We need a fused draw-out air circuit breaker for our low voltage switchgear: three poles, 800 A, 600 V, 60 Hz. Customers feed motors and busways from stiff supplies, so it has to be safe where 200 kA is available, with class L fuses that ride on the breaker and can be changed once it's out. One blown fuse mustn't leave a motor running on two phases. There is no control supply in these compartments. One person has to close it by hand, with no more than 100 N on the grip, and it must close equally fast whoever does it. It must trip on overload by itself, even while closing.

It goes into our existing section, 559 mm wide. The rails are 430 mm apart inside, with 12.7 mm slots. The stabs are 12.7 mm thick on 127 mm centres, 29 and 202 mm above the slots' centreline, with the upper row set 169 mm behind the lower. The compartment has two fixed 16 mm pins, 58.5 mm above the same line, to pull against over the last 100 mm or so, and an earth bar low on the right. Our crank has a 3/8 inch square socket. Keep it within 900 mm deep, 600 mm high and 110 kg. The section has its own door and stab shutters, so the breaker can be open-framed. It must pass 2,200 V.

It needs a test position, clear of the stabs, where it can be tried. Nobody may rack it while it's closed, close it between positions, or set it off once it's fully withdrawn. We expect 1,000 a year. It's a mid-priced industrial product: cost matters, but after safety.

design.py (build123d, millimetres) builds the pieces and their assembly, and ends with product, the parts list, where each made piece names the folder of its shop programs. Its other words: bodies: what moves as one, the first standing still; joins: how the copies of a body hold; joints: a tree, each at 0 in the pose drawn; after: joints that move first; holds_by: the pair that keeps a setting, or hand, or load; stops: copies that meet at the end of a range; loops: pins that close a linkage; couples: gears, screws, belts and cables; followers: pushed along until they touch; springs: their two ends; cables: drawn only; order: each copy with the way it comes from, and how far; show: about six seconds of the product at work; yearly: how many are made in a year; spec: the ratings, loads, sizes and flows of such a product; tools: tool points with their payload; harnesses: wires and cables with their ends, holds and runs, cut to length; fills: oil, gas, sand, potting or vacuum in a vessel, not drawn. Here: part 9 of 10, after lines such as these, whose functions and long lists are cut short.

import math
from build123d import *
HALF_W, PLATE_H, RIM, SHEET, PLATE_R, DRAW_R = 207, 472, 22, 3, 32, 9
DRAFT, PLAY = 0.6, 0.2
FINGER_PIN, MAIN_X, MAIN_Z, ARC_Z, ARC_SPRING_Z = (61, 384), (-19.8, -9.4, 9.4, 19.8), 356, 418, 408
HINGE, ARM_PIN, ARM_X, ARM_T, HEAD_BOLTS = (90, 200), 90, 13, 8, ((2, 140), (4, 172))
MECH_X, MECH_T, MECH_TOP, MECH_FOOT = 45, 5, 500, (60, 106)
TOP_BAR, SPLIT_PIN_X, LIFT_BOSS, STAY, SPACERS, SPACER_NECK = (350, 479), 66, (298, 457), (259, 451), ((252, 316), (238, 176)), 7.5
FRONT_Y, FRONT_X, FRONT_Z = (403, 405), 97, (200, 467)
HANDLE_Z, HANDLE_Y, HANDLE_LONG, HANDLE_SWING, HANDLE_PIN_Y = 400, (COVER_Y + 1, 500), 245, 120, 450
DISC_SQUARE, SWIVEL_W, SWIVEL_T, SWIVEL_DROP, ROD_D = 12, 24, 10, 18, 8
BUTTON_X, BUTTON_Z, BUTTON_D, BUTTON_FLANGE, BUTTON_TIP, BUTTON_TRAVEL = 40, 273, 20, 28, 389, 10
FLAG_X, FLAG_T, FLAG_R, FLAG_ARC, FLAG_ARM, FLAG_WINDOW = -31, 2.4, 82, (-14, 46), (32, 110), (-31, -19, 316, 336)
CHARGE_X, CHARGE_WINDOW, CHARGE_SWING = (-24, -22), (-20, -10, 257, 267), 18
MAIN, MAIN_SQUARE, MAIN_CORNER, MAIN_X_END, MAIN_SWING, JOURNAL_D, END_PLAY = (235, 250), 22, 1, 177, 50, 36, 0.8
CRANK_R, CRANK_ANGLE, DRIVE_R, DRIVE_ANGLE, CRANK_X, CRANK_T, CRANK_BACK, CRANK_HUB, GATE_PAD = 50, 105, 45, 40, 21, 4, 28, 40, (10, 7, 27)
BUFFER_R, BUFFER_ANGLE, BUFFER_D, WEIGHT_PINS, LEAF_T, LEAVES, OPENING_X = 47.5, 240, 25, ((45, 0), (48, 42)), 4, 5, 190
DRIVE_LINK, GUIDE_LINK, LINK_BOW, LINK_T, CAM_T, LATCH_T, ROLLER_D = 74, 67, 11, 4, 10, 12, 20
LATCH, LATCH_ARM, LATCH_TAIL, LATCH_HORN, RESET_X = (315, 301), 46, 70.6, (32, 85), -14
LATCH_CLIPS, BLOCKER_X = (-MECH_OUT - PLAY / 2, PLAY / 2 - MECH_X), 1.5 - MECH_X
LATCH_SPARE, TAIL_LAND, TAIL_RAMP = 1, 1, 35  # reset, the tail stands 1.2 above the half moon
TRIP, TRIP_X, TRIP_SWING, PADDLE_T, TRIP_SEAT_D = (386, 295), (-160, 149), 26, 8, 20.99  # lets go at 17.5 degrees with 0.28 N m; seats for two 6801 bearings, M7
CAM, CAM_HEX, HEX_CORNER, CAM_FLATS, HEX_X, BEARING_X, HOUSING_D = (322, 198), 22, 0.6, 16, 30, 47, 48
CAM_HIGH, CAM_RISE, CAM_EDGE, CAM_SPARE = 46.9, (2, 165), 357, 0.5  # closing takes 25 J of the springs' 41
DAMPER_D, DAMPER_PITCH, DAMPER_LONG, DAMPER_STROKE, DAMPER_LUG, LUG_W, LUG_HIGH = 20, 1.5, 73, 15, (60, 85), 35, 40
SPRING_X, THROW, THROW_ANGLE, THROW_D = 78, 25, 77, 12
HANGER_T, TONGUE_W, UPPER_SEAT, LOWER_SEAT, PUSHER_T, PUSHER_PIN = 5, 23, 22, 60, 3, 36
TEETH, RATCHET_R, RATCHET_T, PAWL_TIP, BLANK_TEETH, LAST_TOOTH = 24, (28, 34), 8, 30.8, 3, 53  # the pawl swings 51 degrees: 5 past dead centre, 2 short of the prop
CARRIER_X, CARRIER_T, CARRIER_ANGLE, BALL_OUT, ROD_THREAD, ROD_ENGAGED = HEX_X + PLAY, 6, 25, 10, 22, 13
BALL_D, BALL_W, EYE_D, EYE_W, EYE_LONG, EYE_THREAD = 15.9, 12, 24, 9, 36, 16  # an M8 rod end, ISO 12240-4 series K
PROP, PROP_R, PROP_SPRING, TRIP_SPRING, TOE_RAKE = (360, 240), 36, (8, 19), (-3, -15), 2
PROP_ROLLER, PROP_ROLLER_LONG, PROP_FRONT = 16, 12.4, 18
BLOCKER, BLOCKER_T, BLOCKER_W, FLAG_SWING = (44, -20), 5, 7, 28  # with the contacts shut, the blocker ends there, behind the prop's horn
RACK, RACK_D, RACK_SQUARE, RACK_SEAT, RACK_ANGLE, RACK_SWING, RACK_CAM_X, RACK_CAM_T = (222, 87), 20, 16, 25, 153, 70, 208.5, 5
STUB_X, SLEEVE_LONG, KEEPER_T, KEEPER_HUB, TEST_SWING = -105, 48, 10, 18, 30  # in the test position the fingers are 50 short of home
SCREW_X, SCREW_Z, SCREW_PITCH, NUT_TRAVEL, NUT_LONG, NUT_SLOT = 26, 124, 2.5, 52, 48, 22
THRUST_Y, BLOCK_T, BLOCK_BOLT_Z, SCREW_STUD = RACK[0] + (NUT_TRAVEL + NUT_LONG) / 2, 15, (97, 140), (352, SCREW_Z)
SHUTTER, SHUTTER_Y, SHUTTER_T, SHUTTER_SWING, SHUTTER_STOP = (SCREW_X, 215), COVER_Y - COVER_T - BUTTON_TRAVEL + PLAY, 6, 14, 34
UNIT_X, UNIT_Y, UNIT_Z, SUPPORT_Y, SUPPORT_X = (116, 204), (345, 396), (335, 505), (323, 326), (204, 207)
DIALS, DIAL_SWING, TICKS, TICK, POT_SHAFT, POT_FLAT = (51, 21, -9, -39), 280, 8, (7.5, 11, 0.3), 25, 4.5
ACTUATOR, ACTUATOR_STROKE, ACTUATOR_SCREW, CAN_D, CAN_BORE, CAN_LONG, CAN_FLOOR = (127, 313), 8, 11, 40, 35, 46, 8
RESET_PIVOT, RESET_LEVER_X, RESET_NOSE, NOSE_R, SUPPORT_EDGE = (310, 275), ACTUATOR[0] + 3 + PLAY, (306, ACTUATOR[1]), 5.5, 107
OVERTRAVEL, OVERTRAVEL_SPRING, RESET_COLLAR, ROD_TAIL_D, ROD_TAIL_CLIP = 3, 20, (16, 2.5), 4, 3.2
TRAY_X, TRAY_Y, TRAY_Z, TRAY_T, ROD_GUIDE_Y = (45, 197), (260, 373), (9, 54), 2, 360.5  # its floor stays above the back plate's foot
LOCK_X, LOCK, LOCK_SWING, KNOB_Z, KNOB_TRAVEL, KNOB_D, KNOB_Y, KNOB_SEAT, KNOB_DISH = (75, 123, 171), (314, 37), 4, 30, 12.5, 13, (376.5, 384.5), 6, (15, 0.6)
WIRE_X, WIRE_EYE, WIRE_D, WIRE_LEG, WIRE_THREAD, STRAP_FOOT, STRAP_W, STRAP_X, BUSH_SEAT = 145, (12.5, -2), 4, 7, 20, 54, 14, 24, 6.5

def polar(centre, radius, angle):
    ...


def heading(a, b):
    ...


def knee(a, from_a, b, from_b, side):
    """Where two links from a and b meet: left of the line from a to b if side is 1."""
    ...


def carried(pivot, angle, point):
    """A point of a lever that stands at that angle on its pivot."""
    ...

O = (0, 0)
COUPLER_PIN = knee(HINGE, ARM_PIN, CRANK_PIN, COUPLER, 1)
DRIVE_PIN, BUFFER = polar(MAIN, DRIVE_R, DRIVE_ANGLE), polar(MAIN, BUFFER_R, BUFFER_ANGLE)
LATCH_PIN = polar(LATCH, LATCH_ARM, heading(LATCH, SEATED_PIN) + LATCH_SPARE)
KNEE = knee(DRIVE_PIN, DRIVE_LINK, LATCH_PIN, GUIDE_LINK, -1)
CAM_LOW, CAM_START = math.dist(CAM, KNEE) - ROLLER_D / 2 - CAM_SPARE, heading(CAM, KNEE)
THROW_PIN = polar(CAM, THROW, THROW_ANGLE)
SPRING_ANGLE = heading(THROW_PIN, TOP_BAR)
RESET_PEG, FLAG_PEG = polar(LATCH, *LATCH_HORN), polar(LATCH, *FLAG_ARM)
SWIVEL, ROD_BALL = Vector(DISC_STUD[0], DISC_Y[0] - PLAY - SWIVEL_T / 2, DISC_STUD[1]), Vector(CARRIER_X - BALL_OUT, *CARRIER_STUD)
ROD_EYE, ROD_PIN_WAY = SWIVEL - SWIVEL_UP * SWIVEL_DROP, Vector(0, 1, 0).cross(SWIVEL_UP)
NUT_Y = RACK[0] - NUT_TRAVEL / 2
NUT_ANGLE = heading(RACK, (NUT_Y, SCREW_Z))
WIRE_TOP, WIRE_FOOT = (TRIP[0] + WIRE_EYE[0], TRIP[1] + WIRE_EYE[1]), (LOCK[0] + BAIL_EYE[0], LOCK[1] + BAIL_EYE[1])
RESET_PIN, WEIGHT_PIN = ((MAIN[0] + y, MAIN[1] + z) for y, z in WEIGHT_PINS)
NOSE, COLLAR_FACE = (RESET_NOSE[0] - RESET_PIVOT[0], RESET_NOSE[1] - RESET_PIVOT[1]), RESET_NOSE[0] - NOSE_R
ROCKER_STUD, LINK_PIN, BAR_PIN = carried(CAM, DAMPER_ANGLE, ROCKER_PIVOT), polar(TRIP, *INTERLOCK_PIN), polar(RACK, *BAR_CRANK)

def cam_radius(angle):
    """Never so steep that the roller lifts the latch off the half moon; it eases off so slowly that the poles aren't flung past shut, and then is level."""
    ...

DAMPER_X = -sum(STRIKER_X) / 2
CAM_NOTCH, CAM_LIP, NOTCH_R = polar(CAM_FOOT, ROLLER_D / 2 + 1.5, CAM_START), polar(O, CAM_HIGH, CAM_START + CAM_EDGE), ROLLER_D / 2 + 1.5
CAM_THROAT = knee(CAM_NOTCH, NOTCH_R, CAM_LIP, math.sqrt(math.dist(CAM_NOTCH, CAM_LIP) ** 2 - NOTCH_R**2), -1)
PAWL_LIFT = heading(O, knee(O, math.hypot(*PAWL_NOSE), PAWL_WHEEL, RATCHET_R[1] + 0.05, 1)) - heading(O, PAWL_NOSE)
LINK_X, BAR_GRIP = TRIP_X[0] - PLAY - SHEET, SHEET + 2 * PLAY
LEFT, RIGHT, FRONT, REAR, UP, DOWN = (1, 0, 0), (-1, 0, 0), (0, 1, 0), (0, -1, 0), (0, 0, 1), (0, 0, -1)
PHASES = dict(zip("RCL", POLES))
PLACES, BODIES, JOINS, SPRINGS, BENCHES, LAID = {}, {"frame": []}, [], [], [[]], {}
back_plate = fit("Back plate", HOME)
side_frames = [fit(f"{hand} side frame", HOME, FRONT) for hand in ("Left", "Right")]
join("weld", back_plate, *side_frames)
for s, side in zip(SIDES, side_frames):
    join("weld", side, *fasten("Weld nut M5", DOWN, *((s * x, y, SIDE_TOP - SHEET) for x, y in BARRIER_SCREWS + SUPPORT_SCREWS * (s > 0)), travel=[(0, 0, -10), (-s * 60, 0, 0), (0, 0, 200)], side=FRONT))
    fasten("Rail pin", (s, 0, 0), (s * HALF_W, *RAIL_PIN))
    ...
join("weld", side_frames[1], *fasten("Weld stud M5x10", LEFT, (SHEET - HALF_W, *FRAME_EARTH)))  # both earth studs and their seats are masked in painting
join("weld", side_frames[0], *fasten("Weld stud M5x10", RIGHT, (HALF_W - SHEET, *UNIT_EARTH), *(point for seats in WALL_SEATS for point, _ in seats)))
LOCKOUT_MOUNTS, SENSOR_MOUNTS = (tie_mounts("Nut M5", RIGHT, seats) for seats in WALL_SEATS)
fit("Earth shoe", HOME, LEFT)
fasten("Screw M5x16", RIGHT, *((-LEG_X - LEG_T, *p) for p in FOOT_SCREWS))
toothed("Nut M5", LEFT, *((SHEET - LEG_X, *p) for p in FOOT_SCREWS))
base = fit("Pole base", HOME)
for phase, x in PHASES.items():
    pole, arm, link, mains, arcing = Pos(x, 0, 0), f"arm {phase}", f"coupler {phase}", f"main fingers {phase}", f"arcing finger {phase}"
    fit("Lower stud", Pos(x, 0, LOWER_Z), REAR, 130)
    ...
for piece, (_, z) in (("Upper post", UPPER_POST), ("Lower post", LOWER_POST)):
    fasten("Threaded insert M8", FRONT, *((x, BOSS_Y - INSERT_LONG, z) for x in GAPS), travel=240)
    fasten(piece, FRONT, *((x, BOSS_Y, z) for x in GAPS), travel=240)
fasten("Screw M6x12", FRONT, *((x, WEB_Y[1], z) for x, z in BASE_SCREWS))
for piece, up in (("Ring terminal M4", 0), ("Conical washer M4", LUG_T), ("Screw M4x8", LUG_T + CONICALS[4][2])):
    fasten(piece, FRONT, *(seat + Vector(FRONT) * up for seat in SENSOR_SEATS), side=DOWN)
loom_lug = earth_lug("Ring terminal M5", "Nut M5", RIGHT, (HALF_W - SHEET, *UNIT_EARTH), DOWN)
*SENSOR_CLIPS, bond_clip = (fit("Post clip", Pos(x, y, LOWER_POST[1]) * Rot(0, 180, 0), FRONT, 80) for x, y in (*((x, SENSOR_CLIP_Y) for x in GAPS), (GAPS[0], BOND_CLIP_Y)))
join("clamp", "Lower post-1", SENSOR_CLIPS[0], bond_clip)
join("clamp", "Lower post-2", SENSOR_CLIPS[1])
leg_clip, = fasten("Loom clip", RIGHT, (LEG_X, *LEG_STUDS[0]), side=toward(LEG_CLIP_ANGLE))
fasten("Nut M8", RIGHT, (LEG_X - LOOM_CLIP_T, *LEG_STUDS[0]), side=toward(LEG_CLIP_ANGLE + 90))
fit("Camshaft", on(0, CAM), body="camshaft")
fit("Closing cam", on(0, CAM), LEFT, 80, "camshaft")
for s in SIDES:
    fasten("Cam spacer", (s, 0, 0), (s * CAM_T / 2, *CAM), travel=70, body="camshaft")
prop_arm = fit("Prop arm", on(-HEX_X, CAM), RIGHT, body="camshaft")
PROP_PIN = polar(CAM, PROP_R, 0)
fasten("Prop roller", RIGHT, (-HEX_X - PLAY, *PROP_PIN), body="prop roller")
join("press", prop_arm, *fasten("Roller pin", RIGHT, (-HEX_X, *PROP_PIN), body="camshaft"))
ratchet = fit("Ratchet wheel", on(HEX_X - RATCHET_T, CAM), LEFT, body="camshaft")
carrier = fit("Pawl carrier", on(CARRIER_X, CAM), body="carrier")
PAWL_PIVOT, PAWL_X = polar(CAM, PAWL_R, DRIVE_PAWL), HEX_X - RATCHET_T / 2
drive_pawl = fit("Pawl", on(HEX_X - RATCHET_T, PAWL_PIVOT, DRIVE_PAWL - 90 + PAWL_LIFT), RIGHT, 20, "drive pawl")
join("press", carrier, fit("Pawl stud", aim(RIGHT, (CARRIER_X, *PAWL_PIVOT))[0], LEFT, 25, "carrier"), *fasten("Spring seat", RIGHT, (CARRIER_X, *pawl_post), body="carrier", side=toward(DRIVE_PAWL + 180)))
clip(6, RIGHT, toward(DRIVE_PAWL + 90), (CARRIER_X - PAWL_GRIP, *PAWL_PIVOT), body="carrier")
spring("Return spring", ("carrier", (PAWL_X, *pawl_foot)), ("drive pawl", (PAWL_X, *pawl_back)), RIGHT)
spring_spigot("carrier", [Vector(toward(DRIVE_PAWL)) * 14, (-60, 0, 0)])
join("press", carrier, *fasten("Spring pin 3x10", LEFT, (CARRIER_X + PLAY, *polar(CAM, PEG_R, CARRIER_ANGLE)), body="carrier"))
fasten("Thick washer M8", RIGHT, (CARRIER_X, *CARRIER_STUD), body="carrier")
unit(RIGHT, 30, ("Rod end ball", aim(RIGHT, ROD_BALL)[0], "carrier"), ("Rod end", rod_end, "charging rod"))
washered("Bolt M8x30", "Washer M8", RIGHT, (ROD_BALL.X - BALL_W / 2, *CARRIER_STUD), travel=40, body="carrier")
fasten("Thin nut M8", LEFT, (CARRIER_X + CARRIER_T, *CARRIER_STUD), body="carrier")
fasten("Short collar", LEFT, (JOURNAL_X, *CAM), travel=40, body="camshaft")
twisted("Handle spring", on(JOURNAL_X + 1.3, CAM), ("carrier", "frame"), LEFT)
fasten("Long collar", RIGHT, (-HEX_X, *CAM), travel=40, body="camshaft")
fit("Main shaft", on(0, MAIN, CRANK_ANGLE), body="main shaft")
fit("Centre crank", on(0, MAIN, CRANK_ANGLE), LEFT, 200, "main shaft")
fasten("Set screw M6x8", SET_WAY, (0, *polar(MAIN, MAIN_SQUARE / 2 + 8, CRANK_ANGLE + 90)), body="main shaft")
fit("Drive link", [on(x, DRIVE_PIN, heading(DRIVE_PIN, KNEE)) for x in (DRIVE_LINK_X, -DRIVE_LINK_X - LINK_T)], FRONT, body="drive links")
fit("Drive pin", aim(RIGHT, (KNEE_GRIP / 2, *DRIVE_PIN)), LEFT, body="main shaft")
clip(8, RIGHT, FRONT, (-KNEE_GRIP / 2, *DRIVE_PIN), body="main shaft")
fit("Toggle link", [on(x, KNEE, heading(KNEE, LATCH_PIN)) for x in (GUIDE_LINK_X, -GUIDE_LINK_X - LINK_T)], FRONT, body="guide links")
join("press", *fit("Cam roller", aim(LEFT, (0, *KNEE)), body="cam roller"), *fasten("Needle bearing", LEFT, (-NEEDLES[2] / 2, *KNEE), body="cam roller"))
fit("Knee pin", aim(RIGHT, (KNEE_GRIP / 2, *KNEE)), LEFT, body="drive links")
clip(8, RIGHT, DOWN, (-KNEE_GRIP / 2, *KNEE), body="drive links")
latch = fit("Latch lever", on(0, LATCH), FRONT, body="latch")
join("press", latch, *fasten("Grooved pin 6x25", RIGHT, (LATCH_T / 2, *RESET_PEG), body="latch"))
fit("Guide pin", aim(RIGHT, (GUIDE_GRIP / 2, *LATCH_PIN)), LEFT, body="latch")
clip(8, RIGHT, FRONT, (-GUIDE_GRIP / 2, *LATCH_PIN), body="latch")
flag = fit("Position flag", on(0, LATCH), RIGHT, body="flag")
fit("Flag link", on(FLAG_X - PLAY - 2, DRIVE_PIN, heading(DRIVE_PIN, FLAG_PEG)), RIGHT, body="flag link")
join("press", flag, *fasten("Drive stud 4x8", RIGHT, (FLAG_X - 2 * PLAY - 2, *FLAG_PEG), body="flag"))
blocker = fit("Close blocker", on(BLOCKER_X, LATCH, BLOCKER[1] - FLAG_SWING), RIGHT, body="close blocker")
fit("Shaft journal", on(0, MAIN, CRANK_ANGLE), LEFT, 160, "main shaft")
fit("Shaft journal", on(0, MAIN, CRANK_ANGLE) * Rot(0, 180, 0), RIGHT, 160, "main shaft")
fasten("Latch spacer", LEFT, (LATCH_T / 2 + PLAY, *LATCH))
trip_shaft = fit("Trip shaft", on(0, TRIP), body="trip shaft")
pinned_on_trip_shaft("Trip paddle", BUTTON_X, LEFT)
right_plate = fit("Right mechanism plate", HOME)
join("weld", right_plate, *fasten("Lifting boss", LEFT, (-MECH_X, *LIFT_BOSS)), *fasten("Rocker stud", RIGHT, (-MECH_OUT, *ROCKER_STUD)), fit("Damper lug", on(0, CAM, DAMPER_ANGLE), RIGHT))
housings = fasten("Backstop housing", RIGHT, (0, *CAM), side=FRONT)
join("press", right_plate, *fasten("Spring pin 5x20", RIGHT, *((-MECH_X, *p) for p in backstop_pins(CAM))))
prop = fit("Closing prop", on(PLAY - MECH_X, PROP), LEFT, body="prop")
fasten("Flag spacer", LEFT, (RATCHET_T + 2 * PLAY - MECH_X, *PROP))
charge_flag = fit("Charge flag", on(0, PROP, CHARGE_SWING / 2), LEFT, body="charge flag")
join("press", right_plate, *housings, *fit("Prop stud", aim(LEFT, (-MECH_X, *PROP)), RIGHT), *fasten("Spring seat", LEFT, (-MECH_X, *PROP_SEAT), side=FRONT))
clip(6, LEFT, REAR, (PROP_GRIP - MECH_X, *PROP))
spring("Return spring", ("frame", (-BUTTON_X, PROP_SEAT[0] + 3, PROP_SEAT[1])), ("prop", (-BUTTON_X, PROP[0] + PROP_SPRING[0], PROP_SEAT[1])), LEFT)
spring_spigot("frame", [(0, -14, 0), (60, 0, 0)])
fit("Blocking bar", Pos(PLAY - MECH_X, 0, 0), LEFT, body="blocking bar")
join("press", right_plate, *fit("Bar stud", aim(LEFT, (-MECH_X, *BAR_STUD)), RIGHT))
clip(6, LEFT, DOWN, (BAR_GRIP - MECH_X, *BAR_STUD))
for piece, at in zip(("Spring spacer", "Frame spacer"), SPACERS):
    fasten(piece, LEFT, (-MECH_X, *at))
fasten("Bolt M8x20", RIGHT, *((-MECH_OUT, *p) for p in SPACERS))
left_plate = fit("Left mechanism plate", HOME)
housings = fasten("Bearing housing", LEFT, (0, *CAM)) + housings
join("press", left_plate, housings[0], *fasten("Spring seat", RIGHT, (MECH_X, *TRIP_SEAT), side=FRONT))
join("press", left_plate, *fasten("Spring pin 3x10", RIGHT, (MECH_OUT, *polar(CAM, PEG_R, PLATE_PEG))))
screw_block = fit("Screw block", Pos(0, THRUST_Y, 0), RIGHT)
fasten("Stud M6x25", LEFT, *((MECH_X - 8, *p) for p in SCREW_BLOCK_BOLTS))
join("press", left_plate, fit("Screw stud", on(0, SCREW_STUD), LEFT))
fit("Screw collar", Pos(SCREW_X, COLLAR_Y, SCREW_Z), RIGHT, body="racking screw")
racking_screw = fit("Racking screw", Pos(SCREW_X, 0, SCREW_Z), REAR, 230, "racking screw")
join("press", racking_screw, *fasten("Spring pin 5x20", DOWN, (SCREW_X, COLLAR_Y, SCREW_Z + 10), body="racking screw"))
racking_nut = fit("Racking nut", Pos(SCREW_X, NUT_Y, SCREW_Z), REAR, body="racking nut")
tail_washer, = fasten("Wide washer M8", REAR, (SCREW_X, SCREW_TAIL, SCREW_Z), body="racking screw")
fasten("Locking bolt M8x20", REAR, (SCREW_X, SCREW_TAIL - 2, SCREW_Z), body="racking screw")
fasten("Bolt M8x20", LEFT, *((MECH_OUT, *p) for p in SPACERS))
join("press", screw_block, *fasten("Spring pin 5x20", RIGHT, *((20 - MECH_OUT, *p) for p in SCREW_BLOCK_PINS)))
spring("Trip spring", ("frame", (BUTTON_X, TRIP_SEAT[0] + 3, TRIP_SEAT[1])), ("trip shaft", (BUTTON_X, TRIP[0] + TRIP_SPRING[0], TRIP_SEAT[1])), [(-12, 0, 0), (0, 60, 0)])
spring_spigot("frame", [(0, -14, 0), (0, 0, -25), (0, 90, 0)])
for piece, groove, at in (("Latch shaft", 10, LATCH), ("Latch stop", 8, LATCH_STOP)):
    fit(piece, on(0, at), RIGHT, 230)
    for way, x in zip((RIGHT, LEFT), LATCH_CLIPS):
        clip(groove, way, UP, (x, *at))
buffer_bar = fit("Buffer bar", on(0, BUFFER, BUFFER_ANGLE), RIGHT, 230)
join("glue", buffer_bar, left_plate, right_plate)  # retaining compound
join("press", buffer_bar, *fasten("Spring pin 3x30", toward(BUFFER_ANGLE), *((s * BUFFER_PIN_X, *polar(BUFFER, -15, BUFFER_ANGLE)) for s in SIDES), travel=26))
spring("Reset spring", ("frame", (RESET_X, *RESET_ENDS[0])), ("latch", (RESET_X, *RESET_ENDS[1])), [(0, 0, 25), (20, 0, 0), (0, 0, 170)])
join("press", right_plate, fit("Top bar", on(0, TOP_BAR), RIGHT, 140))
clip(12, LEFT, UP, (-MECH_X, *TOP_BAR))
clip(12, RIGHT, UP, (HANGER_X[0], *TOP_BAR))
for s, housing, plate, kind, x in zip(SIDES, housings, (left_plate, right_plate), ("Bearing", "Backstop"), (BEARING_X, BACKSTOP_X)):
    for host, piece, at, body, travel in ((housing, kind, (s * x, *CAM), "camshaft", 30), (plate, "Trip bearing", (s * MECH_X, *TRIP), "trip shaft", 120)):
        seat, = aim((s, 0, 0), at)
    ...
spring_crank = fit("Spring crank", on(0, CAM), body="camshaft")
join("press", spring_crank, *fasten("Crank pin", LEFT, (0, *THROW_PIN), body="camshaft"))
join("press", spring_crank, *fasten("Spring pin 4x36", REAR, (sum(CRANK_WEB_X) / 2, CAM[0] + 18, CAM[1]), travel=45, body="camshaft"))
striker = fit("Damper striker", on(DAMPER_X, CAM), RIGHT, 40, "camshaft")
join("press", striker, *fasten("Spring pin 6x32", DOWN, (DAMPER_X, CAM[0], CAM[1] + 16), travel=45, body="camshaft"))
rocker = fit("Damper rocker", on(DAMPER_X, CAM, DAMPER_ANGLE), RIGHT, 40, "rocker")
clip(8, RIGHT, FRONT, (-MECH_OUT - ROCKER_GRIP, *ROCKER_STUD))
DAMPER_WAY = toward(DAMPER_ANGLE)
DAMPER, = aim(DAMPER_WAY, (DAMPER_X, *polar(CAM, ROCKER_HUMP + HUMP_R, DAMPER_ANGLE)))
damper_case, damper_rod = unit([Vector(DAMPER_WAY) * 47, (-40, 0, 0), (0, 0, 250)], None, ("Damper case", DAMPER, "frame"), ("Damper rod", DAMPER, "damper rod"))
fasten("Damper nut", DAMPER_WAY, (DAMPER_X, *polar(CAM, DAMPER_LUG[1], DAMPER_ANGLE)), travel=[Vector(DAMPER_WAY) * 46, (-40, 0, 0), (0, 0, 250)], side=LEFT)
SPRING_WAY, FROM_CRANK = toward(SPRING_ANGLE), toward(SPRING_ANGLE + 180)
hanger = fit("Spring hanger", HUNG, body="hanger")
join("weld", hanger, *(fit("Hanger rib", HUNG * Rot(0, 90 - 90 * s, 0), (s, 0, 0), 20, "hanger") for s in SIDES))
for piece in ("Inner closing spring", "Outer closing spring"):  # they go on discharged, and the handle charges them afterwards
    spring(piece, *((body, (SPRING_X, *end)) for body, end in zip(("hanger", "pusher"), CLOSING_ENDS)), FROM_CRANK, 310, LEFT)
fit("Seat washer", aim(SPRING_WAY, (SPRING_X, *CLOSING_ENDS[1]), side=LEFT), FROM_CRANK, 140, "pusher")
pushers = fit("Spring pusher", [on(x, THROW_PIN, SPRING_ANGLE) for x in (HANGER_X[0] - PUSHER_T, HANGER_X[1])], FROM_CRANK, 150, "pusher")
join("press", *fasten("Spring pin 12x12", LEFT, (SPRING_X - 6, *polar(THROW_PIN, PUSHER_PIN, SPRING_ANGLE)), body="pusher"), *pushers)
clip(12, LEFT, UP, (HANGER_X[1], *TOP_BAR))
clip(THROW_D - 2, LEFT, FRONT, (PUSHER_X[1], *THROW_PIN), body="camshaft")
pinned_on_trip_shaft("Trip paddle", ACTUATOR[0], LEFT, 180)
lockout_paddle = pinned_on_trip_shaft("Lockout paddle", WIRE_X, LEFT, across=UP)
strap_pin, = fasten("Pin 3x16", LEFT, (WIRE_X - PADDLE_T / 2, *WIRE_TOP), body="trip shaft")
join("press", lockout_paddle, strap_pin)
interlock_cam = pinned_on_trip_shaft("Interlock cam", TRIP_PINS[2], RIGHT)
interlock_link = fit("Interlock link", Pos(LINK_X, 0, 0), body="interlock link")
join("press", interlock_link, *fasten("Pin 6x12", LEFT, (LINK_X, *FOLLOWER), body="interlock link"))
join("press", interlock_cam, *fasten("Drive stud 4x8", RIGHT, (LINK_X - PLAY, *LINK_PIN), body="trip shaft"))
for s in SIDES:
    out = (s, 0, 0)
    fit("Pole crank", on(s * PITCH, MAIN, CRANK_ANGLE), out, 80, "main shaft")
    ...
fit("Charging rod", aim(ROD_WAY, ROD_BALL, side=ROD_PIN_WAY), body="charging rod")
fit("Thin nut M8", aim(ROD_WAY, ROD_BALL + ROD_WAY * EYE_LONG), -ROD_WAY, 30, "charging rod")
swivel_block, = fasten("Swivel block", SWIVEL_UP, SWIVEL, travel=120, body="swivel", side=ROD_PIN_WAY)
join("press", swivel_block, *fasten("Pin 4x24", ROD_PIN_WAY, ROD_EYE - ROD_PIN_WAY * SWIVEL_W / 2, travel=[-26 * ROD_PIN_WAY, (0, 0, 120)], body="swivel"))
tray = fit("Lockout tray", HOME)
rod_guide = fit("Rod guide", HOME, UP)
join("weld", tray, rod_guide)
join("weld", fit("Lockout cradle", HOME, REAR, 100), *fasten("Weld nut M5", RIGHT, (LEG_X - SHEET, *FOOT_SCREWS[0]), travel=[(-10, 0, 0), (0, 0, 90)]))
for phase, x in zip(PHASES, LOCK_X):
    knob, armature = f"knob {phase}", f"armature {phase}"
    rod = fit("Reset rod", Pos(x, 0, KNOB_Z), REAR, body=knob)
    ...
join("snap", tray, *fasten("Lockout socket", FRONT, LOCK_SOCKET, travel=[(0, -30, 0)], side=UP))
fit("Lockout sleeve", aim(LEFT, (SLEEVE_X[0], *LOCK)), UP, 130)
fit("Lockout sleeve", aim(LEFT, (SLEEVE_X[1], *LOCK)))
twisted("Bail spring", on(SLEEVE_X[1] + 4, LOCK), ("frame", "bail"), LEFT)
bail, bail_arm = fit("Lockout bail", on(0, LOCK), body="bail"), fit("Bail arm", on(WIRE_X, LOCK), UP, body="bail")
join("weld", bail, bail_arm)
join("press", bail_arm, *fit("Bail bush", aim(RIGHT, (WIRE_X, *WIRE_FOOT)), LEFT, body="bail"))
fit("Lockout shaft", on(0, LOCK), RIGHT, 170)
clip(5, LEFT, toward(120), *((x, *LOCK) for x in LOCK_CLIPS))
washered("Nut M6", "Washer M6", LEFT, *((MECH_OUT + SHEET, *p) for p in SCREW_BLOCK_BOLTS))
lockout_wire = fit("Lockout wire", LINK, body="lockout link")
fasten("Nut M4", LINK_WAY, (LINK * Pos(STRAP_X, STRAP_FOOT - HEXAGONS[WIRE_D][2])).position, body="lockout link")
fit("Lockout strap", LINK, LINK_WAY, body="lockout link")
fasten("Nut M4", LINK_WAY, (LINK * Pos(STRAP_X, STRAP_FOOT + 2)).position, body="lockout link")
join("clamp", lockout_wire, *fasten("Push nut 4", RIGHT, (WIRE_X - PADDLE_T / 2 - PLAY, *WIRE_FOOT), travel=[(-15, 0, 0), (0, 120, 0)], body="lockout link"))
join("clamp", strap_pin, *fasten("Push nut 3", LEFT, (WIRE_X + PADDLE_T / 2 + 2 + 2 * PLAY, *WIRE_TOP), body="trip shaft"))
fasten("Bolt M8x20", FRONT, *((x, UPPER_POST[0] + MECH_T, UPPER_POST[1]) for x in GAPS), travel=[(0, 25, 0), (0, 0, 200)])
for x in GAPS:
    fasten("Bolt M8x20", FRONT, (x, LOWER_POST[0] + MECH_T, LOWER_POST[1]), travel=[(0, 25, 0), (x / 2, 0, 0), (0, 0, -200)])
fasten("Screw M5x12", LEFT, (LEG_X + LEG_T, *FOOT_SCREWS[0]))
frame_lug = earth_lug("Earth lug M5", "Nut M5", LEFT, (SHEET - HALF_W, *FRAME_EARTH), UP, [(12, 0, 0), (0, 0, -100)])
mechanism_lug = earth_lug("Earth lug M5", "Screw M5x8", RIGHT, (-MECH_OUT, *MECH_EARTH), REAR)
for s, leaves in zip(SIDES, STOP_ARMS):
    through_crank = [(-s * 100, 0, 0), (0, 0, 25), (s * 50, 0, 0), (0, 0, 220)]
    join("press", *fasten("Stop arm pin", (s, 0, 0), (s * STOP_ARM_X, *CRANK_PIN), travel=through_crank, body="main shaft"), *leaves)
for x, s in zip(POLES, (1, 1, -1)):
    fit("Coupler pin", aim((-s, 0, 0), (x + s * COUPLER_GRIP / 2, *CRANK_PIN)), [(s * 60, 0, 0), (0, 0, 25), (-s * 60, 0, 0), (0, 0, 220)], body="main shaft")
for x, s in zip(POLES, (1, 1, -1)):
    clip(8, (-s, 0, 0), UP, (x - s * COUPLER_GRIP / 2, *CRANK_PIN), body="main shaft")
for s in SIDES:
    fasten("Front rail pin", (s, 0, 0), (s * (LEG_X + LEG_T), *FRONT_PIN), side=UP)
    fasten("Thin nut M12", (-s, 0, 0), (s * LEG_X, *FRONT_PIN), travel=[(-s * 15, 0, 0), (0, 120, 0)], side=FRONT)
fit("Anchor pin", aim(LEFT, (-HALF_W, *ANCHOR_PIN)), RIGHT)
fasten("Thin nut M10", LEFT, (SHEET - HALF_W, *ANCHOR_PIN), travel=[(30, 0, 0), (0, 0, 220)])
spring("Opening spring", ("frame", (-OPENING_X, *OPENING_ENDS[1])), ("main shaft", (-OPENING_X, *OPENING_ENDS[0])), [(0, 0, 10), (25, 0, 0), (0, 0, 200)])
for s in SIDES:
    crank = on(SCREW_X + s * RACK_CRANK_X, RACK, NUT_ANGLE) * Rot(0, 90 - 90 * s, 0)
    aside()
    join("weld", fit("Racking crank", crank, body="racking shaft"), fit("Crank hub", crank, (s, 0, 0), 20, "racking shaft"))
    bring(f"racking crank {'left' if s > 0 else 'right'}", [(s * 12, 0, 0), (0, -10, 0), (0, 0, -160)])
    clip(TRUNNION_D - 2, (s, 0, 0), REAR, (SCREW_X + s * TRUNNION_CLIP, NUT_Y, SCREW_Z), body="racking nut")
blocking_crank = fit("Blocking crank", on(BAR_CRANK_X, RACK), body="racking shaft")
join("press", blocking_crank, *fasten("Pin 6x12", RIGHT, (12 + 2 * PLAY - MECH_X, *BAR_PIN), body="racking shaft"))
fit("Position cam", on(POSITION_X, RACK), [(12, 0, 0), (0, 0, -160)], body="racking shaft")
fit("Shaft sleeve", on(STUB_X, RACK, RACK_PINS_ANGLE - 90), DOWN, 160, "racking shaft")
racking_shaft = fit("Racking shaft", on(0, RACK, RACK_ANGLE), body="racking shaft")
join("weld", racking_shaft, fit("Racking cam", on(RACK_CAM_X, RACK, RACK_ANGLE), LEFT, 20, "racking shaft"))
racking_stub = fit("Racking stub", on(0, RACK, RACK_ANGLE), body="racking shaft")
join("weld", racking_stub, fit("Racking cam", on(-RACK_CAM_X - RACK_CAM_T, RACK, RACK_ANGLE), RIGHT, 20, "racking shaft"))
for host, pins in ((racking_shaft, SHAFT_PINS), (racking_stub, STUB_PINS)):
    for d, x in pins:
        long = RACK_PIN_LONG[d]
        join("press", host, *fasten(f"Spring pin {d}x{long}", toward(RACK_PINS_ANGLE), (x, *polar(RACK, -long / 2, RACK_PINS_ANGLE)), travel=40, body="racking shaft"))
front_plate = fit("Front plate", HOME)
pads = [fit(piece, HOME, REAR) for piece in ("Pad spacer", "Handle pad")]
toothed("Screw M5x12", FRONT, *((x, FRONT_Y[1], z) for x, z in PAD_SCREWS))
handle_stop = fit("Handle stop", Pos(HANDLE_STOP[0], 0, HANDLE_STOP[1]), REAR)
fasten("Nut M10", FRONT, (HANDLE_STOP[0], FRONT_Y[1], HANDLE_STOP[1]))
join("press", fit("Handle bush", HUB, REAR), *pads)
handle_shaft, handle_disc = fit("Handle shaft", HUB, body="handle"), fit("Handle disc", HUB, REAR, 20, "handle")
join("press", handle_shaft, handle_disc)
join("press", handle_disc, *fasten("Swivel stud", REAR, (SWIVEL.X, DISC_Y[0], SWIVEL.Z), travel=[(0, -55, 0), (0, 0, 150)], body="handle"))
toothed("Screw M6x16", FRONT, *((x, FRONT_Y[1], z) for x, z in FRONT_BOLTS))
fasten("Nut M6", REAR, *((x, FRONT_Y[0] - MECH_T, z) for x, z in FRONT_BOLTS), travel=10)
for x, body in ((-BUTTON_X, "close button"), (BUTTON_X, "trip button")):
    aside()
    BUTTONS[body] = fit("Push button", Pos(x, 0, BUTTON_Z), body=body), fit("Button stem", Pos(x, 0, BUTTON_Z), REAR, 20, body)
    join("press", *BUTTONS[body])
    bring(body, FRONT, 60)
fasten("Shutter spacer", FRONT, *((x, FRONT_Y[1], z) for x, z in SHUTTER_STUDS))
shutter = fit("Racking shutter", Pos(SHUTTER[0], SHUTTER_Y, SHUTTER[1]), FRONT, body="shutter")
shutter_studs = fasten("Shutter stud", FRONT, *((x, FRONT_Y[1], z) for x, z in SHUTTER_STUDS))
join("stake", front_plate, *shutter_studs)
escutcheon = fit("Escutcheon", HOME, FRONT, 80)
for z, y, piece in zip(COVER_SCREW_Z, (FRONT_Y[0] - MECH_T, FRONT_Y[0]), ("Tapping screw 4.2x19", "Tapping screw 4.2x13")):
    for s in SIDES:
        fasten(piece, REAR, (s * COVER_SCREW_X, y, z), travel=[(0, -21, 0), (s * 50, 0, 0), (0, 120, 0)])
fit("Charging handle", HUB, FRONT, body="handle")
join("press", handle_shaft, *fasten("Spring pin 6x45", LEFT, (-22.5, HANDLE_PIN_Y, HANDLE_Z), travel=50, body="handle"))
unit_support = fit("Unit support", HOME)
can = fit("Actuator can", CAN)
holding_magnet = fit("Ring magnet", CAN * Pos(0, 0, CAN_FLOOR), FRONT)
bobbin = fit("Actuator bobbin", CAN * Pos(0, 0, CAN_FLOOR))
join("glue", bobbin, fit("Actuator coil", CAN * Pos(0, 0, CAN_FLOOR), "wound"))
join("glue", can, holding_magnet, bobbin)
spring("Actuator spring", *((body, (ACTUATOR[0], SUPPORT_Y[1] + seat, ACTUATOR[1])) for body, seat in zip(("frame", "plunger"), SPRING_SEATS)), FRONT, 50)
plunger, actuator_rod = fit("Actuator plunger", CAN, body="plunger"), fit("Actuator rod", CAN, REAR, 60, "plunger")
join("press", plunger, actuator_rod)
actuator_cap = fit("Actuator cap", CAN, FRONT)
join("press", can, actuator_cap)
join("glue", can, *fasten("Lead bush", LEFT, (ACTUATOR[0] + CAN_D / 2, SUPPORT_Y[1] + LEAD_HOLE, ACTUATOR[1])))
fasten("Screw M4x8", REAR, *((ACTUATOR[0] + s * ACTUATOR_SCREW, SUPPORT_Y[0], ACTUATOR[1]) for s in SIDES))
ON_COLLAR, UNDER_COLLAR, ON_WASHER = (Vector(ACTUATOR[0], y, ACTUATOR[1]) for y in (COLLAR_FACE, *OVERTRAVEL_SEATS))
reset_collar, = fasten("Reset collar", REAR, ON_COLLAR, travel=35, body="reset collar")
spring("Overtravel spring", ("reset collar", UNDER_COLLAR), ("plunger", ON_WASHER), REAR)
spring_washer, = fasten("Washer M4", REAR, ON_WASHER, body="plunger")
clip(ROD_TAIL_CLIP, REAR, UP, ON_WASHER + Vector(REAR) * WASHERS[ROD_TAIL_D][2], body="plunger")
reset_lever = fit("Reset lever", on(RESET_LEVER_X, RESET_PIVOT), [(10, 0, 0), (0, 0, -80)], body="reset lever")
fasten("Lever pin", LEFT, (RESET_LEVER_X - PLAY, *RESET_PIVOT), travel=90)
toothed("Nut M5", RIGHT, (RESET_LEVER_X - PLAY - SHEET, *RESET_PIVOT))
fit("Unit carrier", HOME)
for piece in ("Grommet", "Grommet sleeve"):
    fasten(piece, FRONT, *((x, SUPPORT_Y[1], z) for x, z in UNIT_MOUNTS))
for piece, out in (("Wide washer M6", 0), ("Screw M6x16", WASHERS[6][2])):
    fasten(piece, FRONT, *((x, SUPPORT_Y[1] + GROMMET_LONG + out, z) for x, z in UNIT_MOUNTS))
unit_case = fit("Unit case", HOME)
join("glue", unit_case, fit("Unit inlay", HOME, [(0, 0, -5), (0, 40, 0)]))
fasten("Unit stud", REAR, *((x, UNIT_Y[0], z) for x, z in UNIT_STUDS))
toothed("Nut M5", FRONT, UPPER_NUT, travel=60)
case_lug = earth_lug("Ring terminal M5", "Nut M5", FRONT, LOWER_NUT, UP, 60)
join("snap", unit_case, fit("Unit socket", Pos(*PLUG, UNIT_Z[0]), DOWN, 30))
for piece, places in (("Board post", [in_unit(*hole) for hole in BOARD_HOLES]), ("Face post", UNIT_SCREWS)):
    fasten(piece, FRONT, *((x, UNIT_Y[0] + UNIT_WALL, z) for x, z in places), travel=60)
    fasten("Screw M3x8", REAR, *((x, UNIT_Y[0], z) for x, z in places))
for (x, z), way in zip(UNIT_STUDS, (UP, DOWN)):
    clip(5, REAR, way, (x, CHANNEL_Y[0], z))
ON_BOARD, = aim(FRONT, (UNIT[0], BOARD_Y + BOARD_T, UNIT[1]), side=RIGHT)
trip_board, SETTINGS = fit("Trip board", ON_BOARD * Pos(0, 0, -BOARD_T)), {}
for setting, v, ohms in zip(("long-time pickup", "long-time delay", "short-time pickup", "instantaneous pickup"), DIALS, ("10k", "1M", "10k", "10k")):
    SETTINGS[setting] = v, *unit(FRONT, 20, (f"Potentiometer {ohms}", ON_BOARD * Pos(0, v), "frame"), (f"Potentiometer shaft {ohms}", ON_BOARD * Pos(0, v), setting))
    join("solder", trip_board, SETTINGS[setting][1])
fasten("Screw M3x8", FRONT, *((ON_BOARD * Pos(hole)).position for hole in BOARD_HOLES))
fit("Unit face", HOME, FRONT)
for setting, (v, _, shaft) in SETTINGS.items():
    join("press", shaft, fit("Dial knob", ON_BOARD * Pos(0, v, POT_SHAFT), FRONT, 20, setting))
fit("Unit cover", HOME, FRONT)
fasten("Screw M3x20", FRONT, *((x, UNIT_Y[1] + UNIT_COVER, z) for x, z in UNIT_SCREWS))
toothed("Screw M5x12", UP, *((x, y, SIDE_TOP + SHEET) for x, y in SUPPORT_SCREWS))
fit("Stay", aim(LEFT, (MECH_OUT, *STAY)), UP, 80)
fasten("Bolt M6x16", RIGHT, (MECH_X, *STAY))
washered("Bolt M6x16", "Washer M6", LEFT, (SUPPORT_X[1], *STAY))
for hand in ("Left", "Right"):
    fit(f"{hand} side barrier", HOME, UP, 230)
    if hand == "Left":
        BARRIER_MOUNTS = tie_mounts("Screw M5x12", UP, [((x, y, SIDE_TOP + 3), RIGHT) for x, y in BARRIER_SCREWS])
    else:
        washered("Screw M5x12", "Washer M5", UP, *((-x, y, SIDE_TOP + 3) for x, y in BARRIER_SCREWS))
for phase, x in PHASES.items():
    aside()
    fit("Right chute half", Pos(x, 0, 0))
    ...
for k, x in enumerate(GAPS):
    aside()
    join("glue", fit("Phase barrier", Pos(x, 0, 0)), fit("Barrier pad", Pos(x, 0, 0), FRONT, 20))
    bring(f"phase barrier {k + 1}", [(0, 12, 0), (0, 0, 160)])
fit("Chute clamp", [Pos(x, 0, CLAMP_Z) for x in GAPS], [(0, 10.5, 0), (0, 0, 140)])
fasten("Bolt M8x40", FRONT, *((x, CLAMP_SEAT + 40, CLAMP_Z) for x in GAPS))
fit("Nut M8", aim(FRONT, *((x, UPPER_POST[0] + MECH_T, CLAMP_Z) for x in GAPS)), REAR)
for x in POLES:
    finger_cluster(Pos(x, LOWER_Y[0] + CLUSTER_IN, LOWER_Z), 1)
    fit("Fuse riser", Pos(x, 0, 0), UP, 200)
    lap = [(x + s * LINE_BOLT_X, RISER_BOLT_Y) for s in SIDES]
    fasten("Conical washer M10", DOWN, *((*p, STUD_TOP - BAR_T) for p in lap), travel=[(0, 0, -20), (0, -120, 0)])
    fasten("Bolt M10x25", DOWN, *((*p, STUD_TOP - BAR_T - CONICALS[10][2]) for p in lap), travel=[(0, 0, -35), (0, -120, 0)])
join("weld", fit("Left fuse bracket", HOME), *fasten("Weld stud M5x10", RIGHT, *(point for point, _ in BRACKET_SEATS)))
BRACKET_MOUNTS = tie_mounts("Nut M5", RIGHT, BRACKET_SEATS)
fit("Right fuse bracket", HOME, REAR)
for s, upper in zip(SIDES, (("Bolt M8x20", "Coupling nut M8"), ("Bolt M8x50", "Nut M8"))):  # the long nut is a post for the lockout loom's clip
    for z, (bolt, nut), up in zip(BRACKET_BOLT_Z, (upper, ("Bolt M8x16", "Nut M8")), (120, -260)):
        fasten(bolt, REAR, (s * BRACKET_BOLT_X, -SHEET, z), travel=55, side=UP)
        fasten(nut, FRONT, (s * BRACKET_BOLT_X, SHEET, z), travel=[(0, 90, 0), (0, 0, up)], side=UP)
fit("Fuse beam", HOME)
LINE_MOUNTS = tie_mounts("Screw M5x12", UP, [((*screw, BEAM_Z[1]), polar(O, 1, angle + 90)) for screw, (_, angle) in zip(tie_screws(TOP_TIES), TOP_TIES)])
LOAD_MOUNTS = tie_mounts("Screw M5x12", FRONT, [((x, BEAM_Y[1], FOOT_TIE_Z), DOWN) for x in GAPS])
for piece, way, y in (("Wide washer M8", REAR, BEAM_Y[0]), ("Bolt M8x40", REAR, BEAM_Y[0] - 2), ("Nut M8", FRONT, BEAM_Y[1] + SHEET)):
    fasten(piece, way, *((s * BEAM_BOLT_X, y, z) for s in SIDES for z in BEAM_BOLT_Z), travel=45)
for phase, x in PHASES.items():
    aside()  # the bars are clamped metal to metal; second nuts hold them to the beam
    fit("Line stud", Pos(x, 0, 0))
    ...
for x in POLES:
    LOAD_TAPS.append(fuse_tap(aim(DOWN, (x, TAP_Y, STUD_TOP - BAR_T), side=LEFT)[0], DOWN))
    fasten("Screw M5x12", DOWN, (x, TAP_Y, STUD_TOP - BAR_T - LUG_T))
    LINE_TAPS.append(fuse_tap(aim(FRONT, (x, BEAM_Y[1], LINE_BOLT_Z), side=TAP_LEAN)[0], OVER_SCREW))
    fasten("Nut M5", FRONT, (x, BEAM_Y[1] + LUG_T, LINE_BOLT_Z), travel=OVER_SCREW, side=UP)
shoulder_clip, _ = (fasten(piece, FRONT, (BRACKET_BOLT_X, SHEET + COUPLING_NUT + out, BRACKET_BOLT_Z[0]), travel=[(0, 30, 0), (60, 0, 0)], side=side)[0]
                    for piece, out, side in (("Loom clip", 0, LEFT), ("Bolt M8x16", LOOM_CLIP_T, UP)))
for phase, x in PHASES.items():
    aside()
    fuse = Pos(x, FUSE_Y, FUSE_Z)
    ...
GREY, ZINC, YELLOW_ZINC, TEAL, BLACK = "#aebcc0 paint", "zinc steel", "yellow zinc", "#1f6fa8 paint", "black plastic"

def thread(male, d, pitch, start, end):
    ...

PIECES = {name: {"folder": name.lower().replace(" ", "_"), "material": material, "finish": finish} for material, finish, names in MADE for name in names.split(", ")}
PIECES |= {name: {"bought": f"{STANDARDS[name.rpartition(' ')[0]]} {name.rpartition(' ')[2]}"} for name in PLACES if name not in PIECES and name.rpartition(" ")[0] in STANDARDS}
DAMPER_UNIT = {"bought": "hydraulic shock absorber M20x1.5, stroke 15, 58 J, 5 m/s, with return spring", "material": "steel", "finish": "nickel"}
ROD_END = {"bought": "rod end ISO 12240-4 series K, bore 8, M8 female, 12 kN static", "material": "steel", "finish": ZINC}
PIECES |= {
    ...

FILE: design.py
    **{name: {"bought": f"slotted spring pin ISO 8752 {name.split()[-1]}", "material": "spring steel", "finish": "blackened steel"} for name in PLACES if name.startswith("Spring pin")},
    **{name: {"bought": f"grooved pin with neck DIN 1469 {name.split()[-1]}", "material": "steel", "finish": ZINC} for name in PLACES if name.startswith("Grooved pin")},
    **{f"Push nut {d}": {"bought": f"push-on spring clip for a {d} mm rod", "material": "spring steel", "finish": "blackened steel", "grams": 0.2} for d in (3, 4)},
    "Coil rectifier": {"bought": "high-voltage bridge rectifier 4 kV 0.5 A, surge 20 A, 19 x 10 x 3.5", "material": "epoxy moulding compound", "finish": BLACK, "grams": 1.3},  # a class L fuse's arc makes 3 kV at most
    "Tap resistor": {"bought": "fusible wirewound resistor 10 ohms 3 W, flameproof, sleeved, 5 x 16", "material": "copper", "finish": BLACK, "grams": 1.2},
    "Coil sleeve": {"bought": "adhesive-lined heat-shrink sleeve 52/26, 1 kV, 125 C, 48 long", "material": "cross-linked polyolefin", "finish": BLACK, "grams": 8},
    "Damper case": {**DAMPER_UNIT, "grams": 130, "threads": [thread(True, DAMPER_D, DAMPER_PITCH, (0, 0, DAMPER_STROKE), (0, 0, DAMPER_STROKE + DAMPER_LONG))]},
    "Damper rod": {**DAMPER_UNIT, "grams": 6.5},
    "Damper nut": {"bought": "thin hexagon nut M20x1.5, 27 across flats", "material": "steel", "finish": ZINC, "grams": 14, "threads": [thread(False, DAMPER_D, DAMPER_PITCH, (0, 0, 0), (0, 0, 6))]},
    "Eccentric bolt": {"bought": "hexagon bolt ISO 4014 M8x55, plain shank", "material": "steel", "finish": ZINC, "grams": 27, "threads": [thread(True, 8, 1.25, (0, 0, -33), (0, 0, -55))]},
    "Ring magnet": {"bought": "ring magnet 20 x 10 x 2", "material": "magnet NdFeB", "finish": "nickel", "grams": 3.5},
    "Lead bush": {"bought": "push-in cable grommet for an 8 mm hole", "material": "PA6", "finish": BLACK, "grams": 0.2},
    **{f"Potentiometer {part}{ohms}": {"bought": f"9 mm board potentiometer {ohms} linear, flatted shaft 6 x 25", "material": "PA6", "finish": BLACK, "grams": 1} for part in ("", "shaft ") for ohms in ("10k", "1M")},
    "Rod end ball": {**ROD_END, "grams": 10},
    "Rod end": {**ROD_END, "grams": 38, "threads": [thread(False, ROD_D, 1.25, (EYE_LONG, 0, 0), (EYE_LONG - EYE_THREAD, 0, 0))]},
    "Grommet": {"bought": "anti-vibration grommet for a 12 mm hole in 1.5 mm sheet", "material": "rubber", "finish": "black rubber", "grams": 2},
    "Unit socket": {"bought": "Mini-Fit latching panel socket, 2 x 5 ways, 600 V 9 A, V-0", "material": "PA6", "finish": "#e8e4d8 plastic", "grams": 4},
    "Lockout socket": {"bought": "Mega-Fit latching panel socket, 2 x 3 ways, 600 V 20 A, V-0", "material": "PA6", "finish": BLACK, "grams": 5},
    "Barrier pad": {"bought": "self-adhesive silicone sponge strip 3 wide, 7 thick, 18 long", "material": "silicone foam", "finish": "black rubber", "grams": 0.15},
    "Chute washer": {"bought": "silicone rubber washer 6.4 x 14 x 1", "material": "silicone", "finish": "black rubber", "grams": 0.15},
    "Grommet sleeve": {"bought": "spacer sleeve 8 x 6.2 x 9", "material": "steel", "finish": ZINC, "grams": 1.4},
}
PIECES["Shutter stud"]["set"] = True


def hinge(body, host, at, x=0, **more):
    return {"name": body, "type": "hinge", "on": host, "moves": body, "at": [x, *at], "axis": LEFT, **more}


def slide(body, at, travel, **more):
    return {"name": body, "type": "slide", "on": "frame", "moves": body, "at": at, "axis": FRONT, "range": sorted((0, travel)), **more}


def pin(a, b, at, x=0, **more):
    return {"between": [a, b], "at": [x, *at], "axis": LEFT, **more}


def follower(joint, own, other, way):
    return {"joint": joint, "between": [own, other], "toward": way}


def stop(joint, at, a, b):
    return {"joint": joint, "at": at, "between": [a, b]}


CLOSED = heading(TOP_BAR, CAM) - THROW_ANGLE  # the camshaft's turn until the springs are at their longest
TRIPPED = heading(LATCH, knee(LATCH, LATCH_ARM, knee(CAM, CAM_HIGH + ROLLER_D / 2, DRIVE_PIN, DRIVE_LINK, 1), GUIDE_LINK, 1)) - heading(LATCH, LATCH_PIN)
UNLATCHED, LATCHED = {"trip shaft": -TRIP_SWING - 2}, {"trip shaft": 0, "trip button": 0}
PRESS_CLOSE, PRESS_TRIP = {"close button": -BUTTON_TRAVEL}, {"trip button": -BUTTON_TRAVEL, "trip shaft": -TRIP_SWING - 1.5}  # the button's tip turns the paddle
RACK_TURNS, STROKES, STROKE, CHARGED = 360 * NUT_TRAVEL / SCREW_PITCH, 4, 3 * 360 / TEETH, -358  # a stroke of the handle takes three teeth
IN_TEST = {"racking screw": 360 * (NUT_TRAVEL / 2 - (SCREW_Z - RACK[1]) * math.tan(math.radians(NUT_ANGLE - 90 - TEST_SWING))) / SCREW_PITCH}
LEVER_DROP = math.degrees(math.acos((SUPPORT_Y[0] - NOSE_R - RESET_PIVOT[0]) / math.hypot(*NOSE))) - heading(O, NOSE)  # until its nose lies on the support
RELATCH = (-6, 0), (-4, -15), (-2, -18), (0, -18)  # latch and trip shaft, as the tail's ramp turns the half moon aside


CAM_RIM = [*(polar(O, cam_radius(a / 2), CAM_START + a / 2) for a in range(2 * CAM_EDGE + 1)), *(polar(CAM_LIP, k, heading(CAM_LIP, CAM_THROAT)) for k in range(16)),
           *(polar(CAM_NOTCH, NOTCH_R, CAM_START - a) for a in range(70, 180, 4))]


def roller_clears(turn, swing, latch):
    roller = knee(polar(MAIN, DRIVE_R, DRIVE_ANGLE + swing), DRIVE_LINK, polar(LATCH, LATCH_ARM, heading(LATCH, LATCH_PIN) + latch), GUIDE_LINK, -1)
    roller = polar(O, math.dist(CAM, roller), heading(CAM, roller) - turn)
    angle = (heading(O, roller) - CAM_START) % 360
    outside = math.hypot(*roller) > cam_radius(angle) or angle > CAM_EDGE
    return outside and all(math.dist(roller, point) > ROLLER_D / 2 - 0.01 for point in CAM_RIM)

def drawn_back(swing):
    """How far the reset lever lets a fired plunger stand out, at that angle of the main shaft."""
    wiper = carried(MAIN, swing, WEIGHT_PINS[0])
    turn = heading(wiper, RESET_PIVOT) - math.degrees(math.acos((RESET_PIVOT[0] - RESET_PIN[0]) / math.dist(wiper, RESET_PIVOT)))
    return min(max(carried(O, turn, NOSE)[0] - NOSE[0] - OVERTRAVEL, 0), ACTUATOR_STROKE)


def riding(turn, latch, fired=False):
    """The opening spring keeps the roller on the cam: the main shaft stands where camshaft and latch let it. Nearly open, it resets the actuator."""
    swing = next(k / 10 for k in range(10 * MAIN_SWING + 1) if roller_clears(turn, k / 10, latch))
    return {"move": {"camshaft": turn, "latch": latch, "main shaft": swing + PLAY, "plunger": fired * drawn_back(swing)}, "seconds": 0.04, "steady": True}


def stroke(turn):
    """The handle swings up and the ratchet turns the camshaft; the backstop holds it while the handle returns."""
    return {"move": {"handle": HANDLE_SWING, "camshaft": turn, "main shaft": 0}, "seconds": 0.4}, {"move": {"handle": 0}, "seconds": 0.25}


def cable(d, finish, *points):
    points = [Vector(p) for p in points]
    return {"d": d, "finish": finish, "through": [["frame", p, (b - a).normalized()] for a, p, b in zip(points[:1] + points, points, points[1:] + points[-1:])]}


SEAL_TIE = [(165 + x, UNIT_Y[1] + y, UNIT_Z[1] + z) for x, y, z in ((-1.5, 6, 1), (-3, 12, 9), (0, 18, 16), (3, 12, 9), (1.5, 6, 1))]  # the cord that seals the trip unit's cover

product = {
    "name": "Fused draw-out air circuit breaker, 800 A, 600 V",
    "yearly": 1000,
    "pieces": PIECES,
    "bodies": BODIES,
    "joins": JOINS,
    "joints": [
        {"name": "handle", "type": "hinge", "on": "frame", "moves": "handle", "at": [0, FRONT_Y[0], HANDLE_Z], "axis": FRONT, "range": [0, HANDLE_SWING], "holds_by": "hand"},
        {"name": "swivel", "type": "hinge", "on": "handle", "moves": "swivel", "at": SWIVEL, "axis": FRONT},
        {"name": "charging rod", "type": "hinge", "on": "swivel", "moves": "charging rod", "at": ROD_EYE, "axis": ROD_PIN_WAY},
        hinge("carrier", "frame", CAM, CARRIER_X + CARRIER_T / 2),
        hinge("drive pawl", "carrier", PAWL_PIVOT, PAWL_X, range=[-PAWL_LIFT, 8]),
        hinge("camshaft", "frame", CAM, after={**IN_TEST, **PRESS_CLOSE, **UNLATCHED, "main shaft": 0, "latch": TRIPPED - 0.3}),  # the pawl drives it, and the backstop lets it turn one way only
        hinge("prop roller", "camshaft", PROP_PIN, -HEX_X - PLAY - PROP_ROLLER_LONG / 2),
        hinge("rocker", "frame", ROCKER_STUD, DAMPER_X, range=[-20.3, 0]),
        {"name": "damper rod", "type": "slide", "on": "frame", "moves": "damper rod", "at": (DAMPER * Pos(0, 0, 1.5 * DAMPER_STROKE)).position, "axis": DAMPER_WAY, "range": [0, DAMPER_STROKE]},
        hinge("hanger", "frame", TOP_BAR, SPRING_X),
        {"name": "pusher", "type": "slide", "on": "hanger", "moves": "pusher", "at": [SPRING_X, *polar(THROW_PIN, PUSHER_PIN, SPRING_ANGLE)], "axis": FROM_CRANK, "range": [-0.5, 2 * THROW]},
        slide("close button", [-BUTTON_X, FRONT_Y[1], BUTTON_Z], -BUTTON_TRAVEL, after=IN_TEST, holds_by="hand"),
        hinge("prop", "frame", PROP, -BUTTON_X, range=[0, 22]),
        hinge("charge flag", "frame", PROP, sum(CHARGE_X) / 2, range=[-CHARGE_SWING, 8]),
        hinge("main shaft", "frame", MAIN, range=[0, MAIN_SWING + 1], after={**UNLATCHED, "latch": -18}),  # latched, the cam drives it through the toggle's roller
        hinge("drive links", "main shaft", DRIVE_PIN),
        hinge("cam roller", "drive links", KNEE),
        hinge("latch", "frame", LATCH, range=[TRIPPED - 0.5, 0], after={**UNLATCHED, "main shaft": 0}),  # the toggle and the reset spring move it
        hinge("guide links", "latch", LATCH_PIN),
        hinge("flag", "frame", LATCH, FLAG_X),
        hinge("close blocker", "frame", LATCH, BLOCKER_X + BLOCKER_T / 2, range=[-4, FLAG_SWING + 4]),
        hinge("flag link", "flag", FLAG_PEG, FLAG_X - PLAY - 1),
        slide("trip button", [BUTTON_X, FRONT_Y[1], BUTTON_Z], -BUTTON_TRAVEL, after=UNLATCHED, holds_by="hand"),  # its own tip turns the trip shaft
        hinge("trip shaft", "frame", TRIP, range=[-TRIP_SWING - 2, 0]),
        slide("plunger", [ACTUATOR[0], SUPPORT_Y[1] + 25, ACTUATOR[1]], ACTUATOR_STROKE, after={**UNLATCHED, "main shaft": MAIN_SWING, "latch": -LATCH_SPARE},
              holds_by=[plunger, holding_magnet]),  # its own nose turns the trip shaft, and the stop arm resets it
        hinge("reset lever", "frame", RESET_PIVOT, RESET_LEVER_X + SHEET / 2, range=[LEVER_DROP, 1]),
        {"name": "reset collar", "type": "slide", "on": "plunger", "moves": "reset collar", "at": UNDER_COLLAR, "axis": FRONT, "range": [-OVERTRAVEL, OVERTRAVEL]},
        *({"name": setting, "type": "hinge", "on": "frame", "moves": setting, "at": (ON_BOARD * Pos(0, v, 4)).position, "axis": REAR, "range": [-DIAL_SWING / 2, DIAL_SWING / 2], "holds_by": pot}
          for setting, (v, *pot) in SETTINGS.items()),
        hinge("bail", "frame", LOCK, WIRE_X),  # the rods' cones drive it, and it the trip shaft
        hinge("lockout link", "bail", WIRE_FOOT, WIRE_X),
        *(joint for phase, x in PHASES.items() for joint in (
            hinge(f"arm {phase}", "frame", HINGE, x),
            hinge(f"coupler {phase}", f"arm {phase}", COUPLER_PIN, x),
            hinge(f"main fingers {phase}", "frame", FINGER_PIN, x, range=[-9, 0]),  # each of the four rocks by itself
            hinge(f"arcing finger {phase}", "frame", FINGER_PIN, x, range=[0, 19]))),
        *(joint for phase, x in zip(PHASES, LOCK_X) for joint in (
            hinge(f"armature {phase}", "frame", LOCK, x, range=[0, LOCK_SWING], after=UNLATCHED),  # the rod that it frees turns the trip shaft
            slide(f"knob {phase}", [x, ROD_GUIDE_Y + TRAY_T / 2, KNOB_Z], KNOB_TRAVEL))),
        {"name": "shutter", "type": "hinge", "on": "frame", "moves": "shutter", "at": [SHUTTER[0], SHUTTER_Y + SHUTTER_T / 2, SHUTTER[1]], "axis": FRONT, "range": [0, SHUTTER_SWING], "after": PRESS_TRIP, "holds_by": "hand"},
        {"name": "racking screw", "type": "hinge", "on": "frame", "moves": "racking screw", "at": [SCREW_X, SCREW_STUD[0], SCREW_Z], "axis": REAR, "range": [0, RACK_TURNS], "after": PRESS_TRIP},
        slide("racking nut", [SCREW_X, NUT_Y, SCREW_Z], NUT_TRAVEL),
        hinge("racking shaft", "frame", RACK),
        hinge("interlock link", "trip shaft", LINK_PIN, LINK_X + SHEET / 2),  # between positions the position cam holds it up, and it the trip shaft
        hinge("blocking bar", "racking shaft", BAR_PIN, PLAY + SHEET / 2 - MECH_X),
    ],
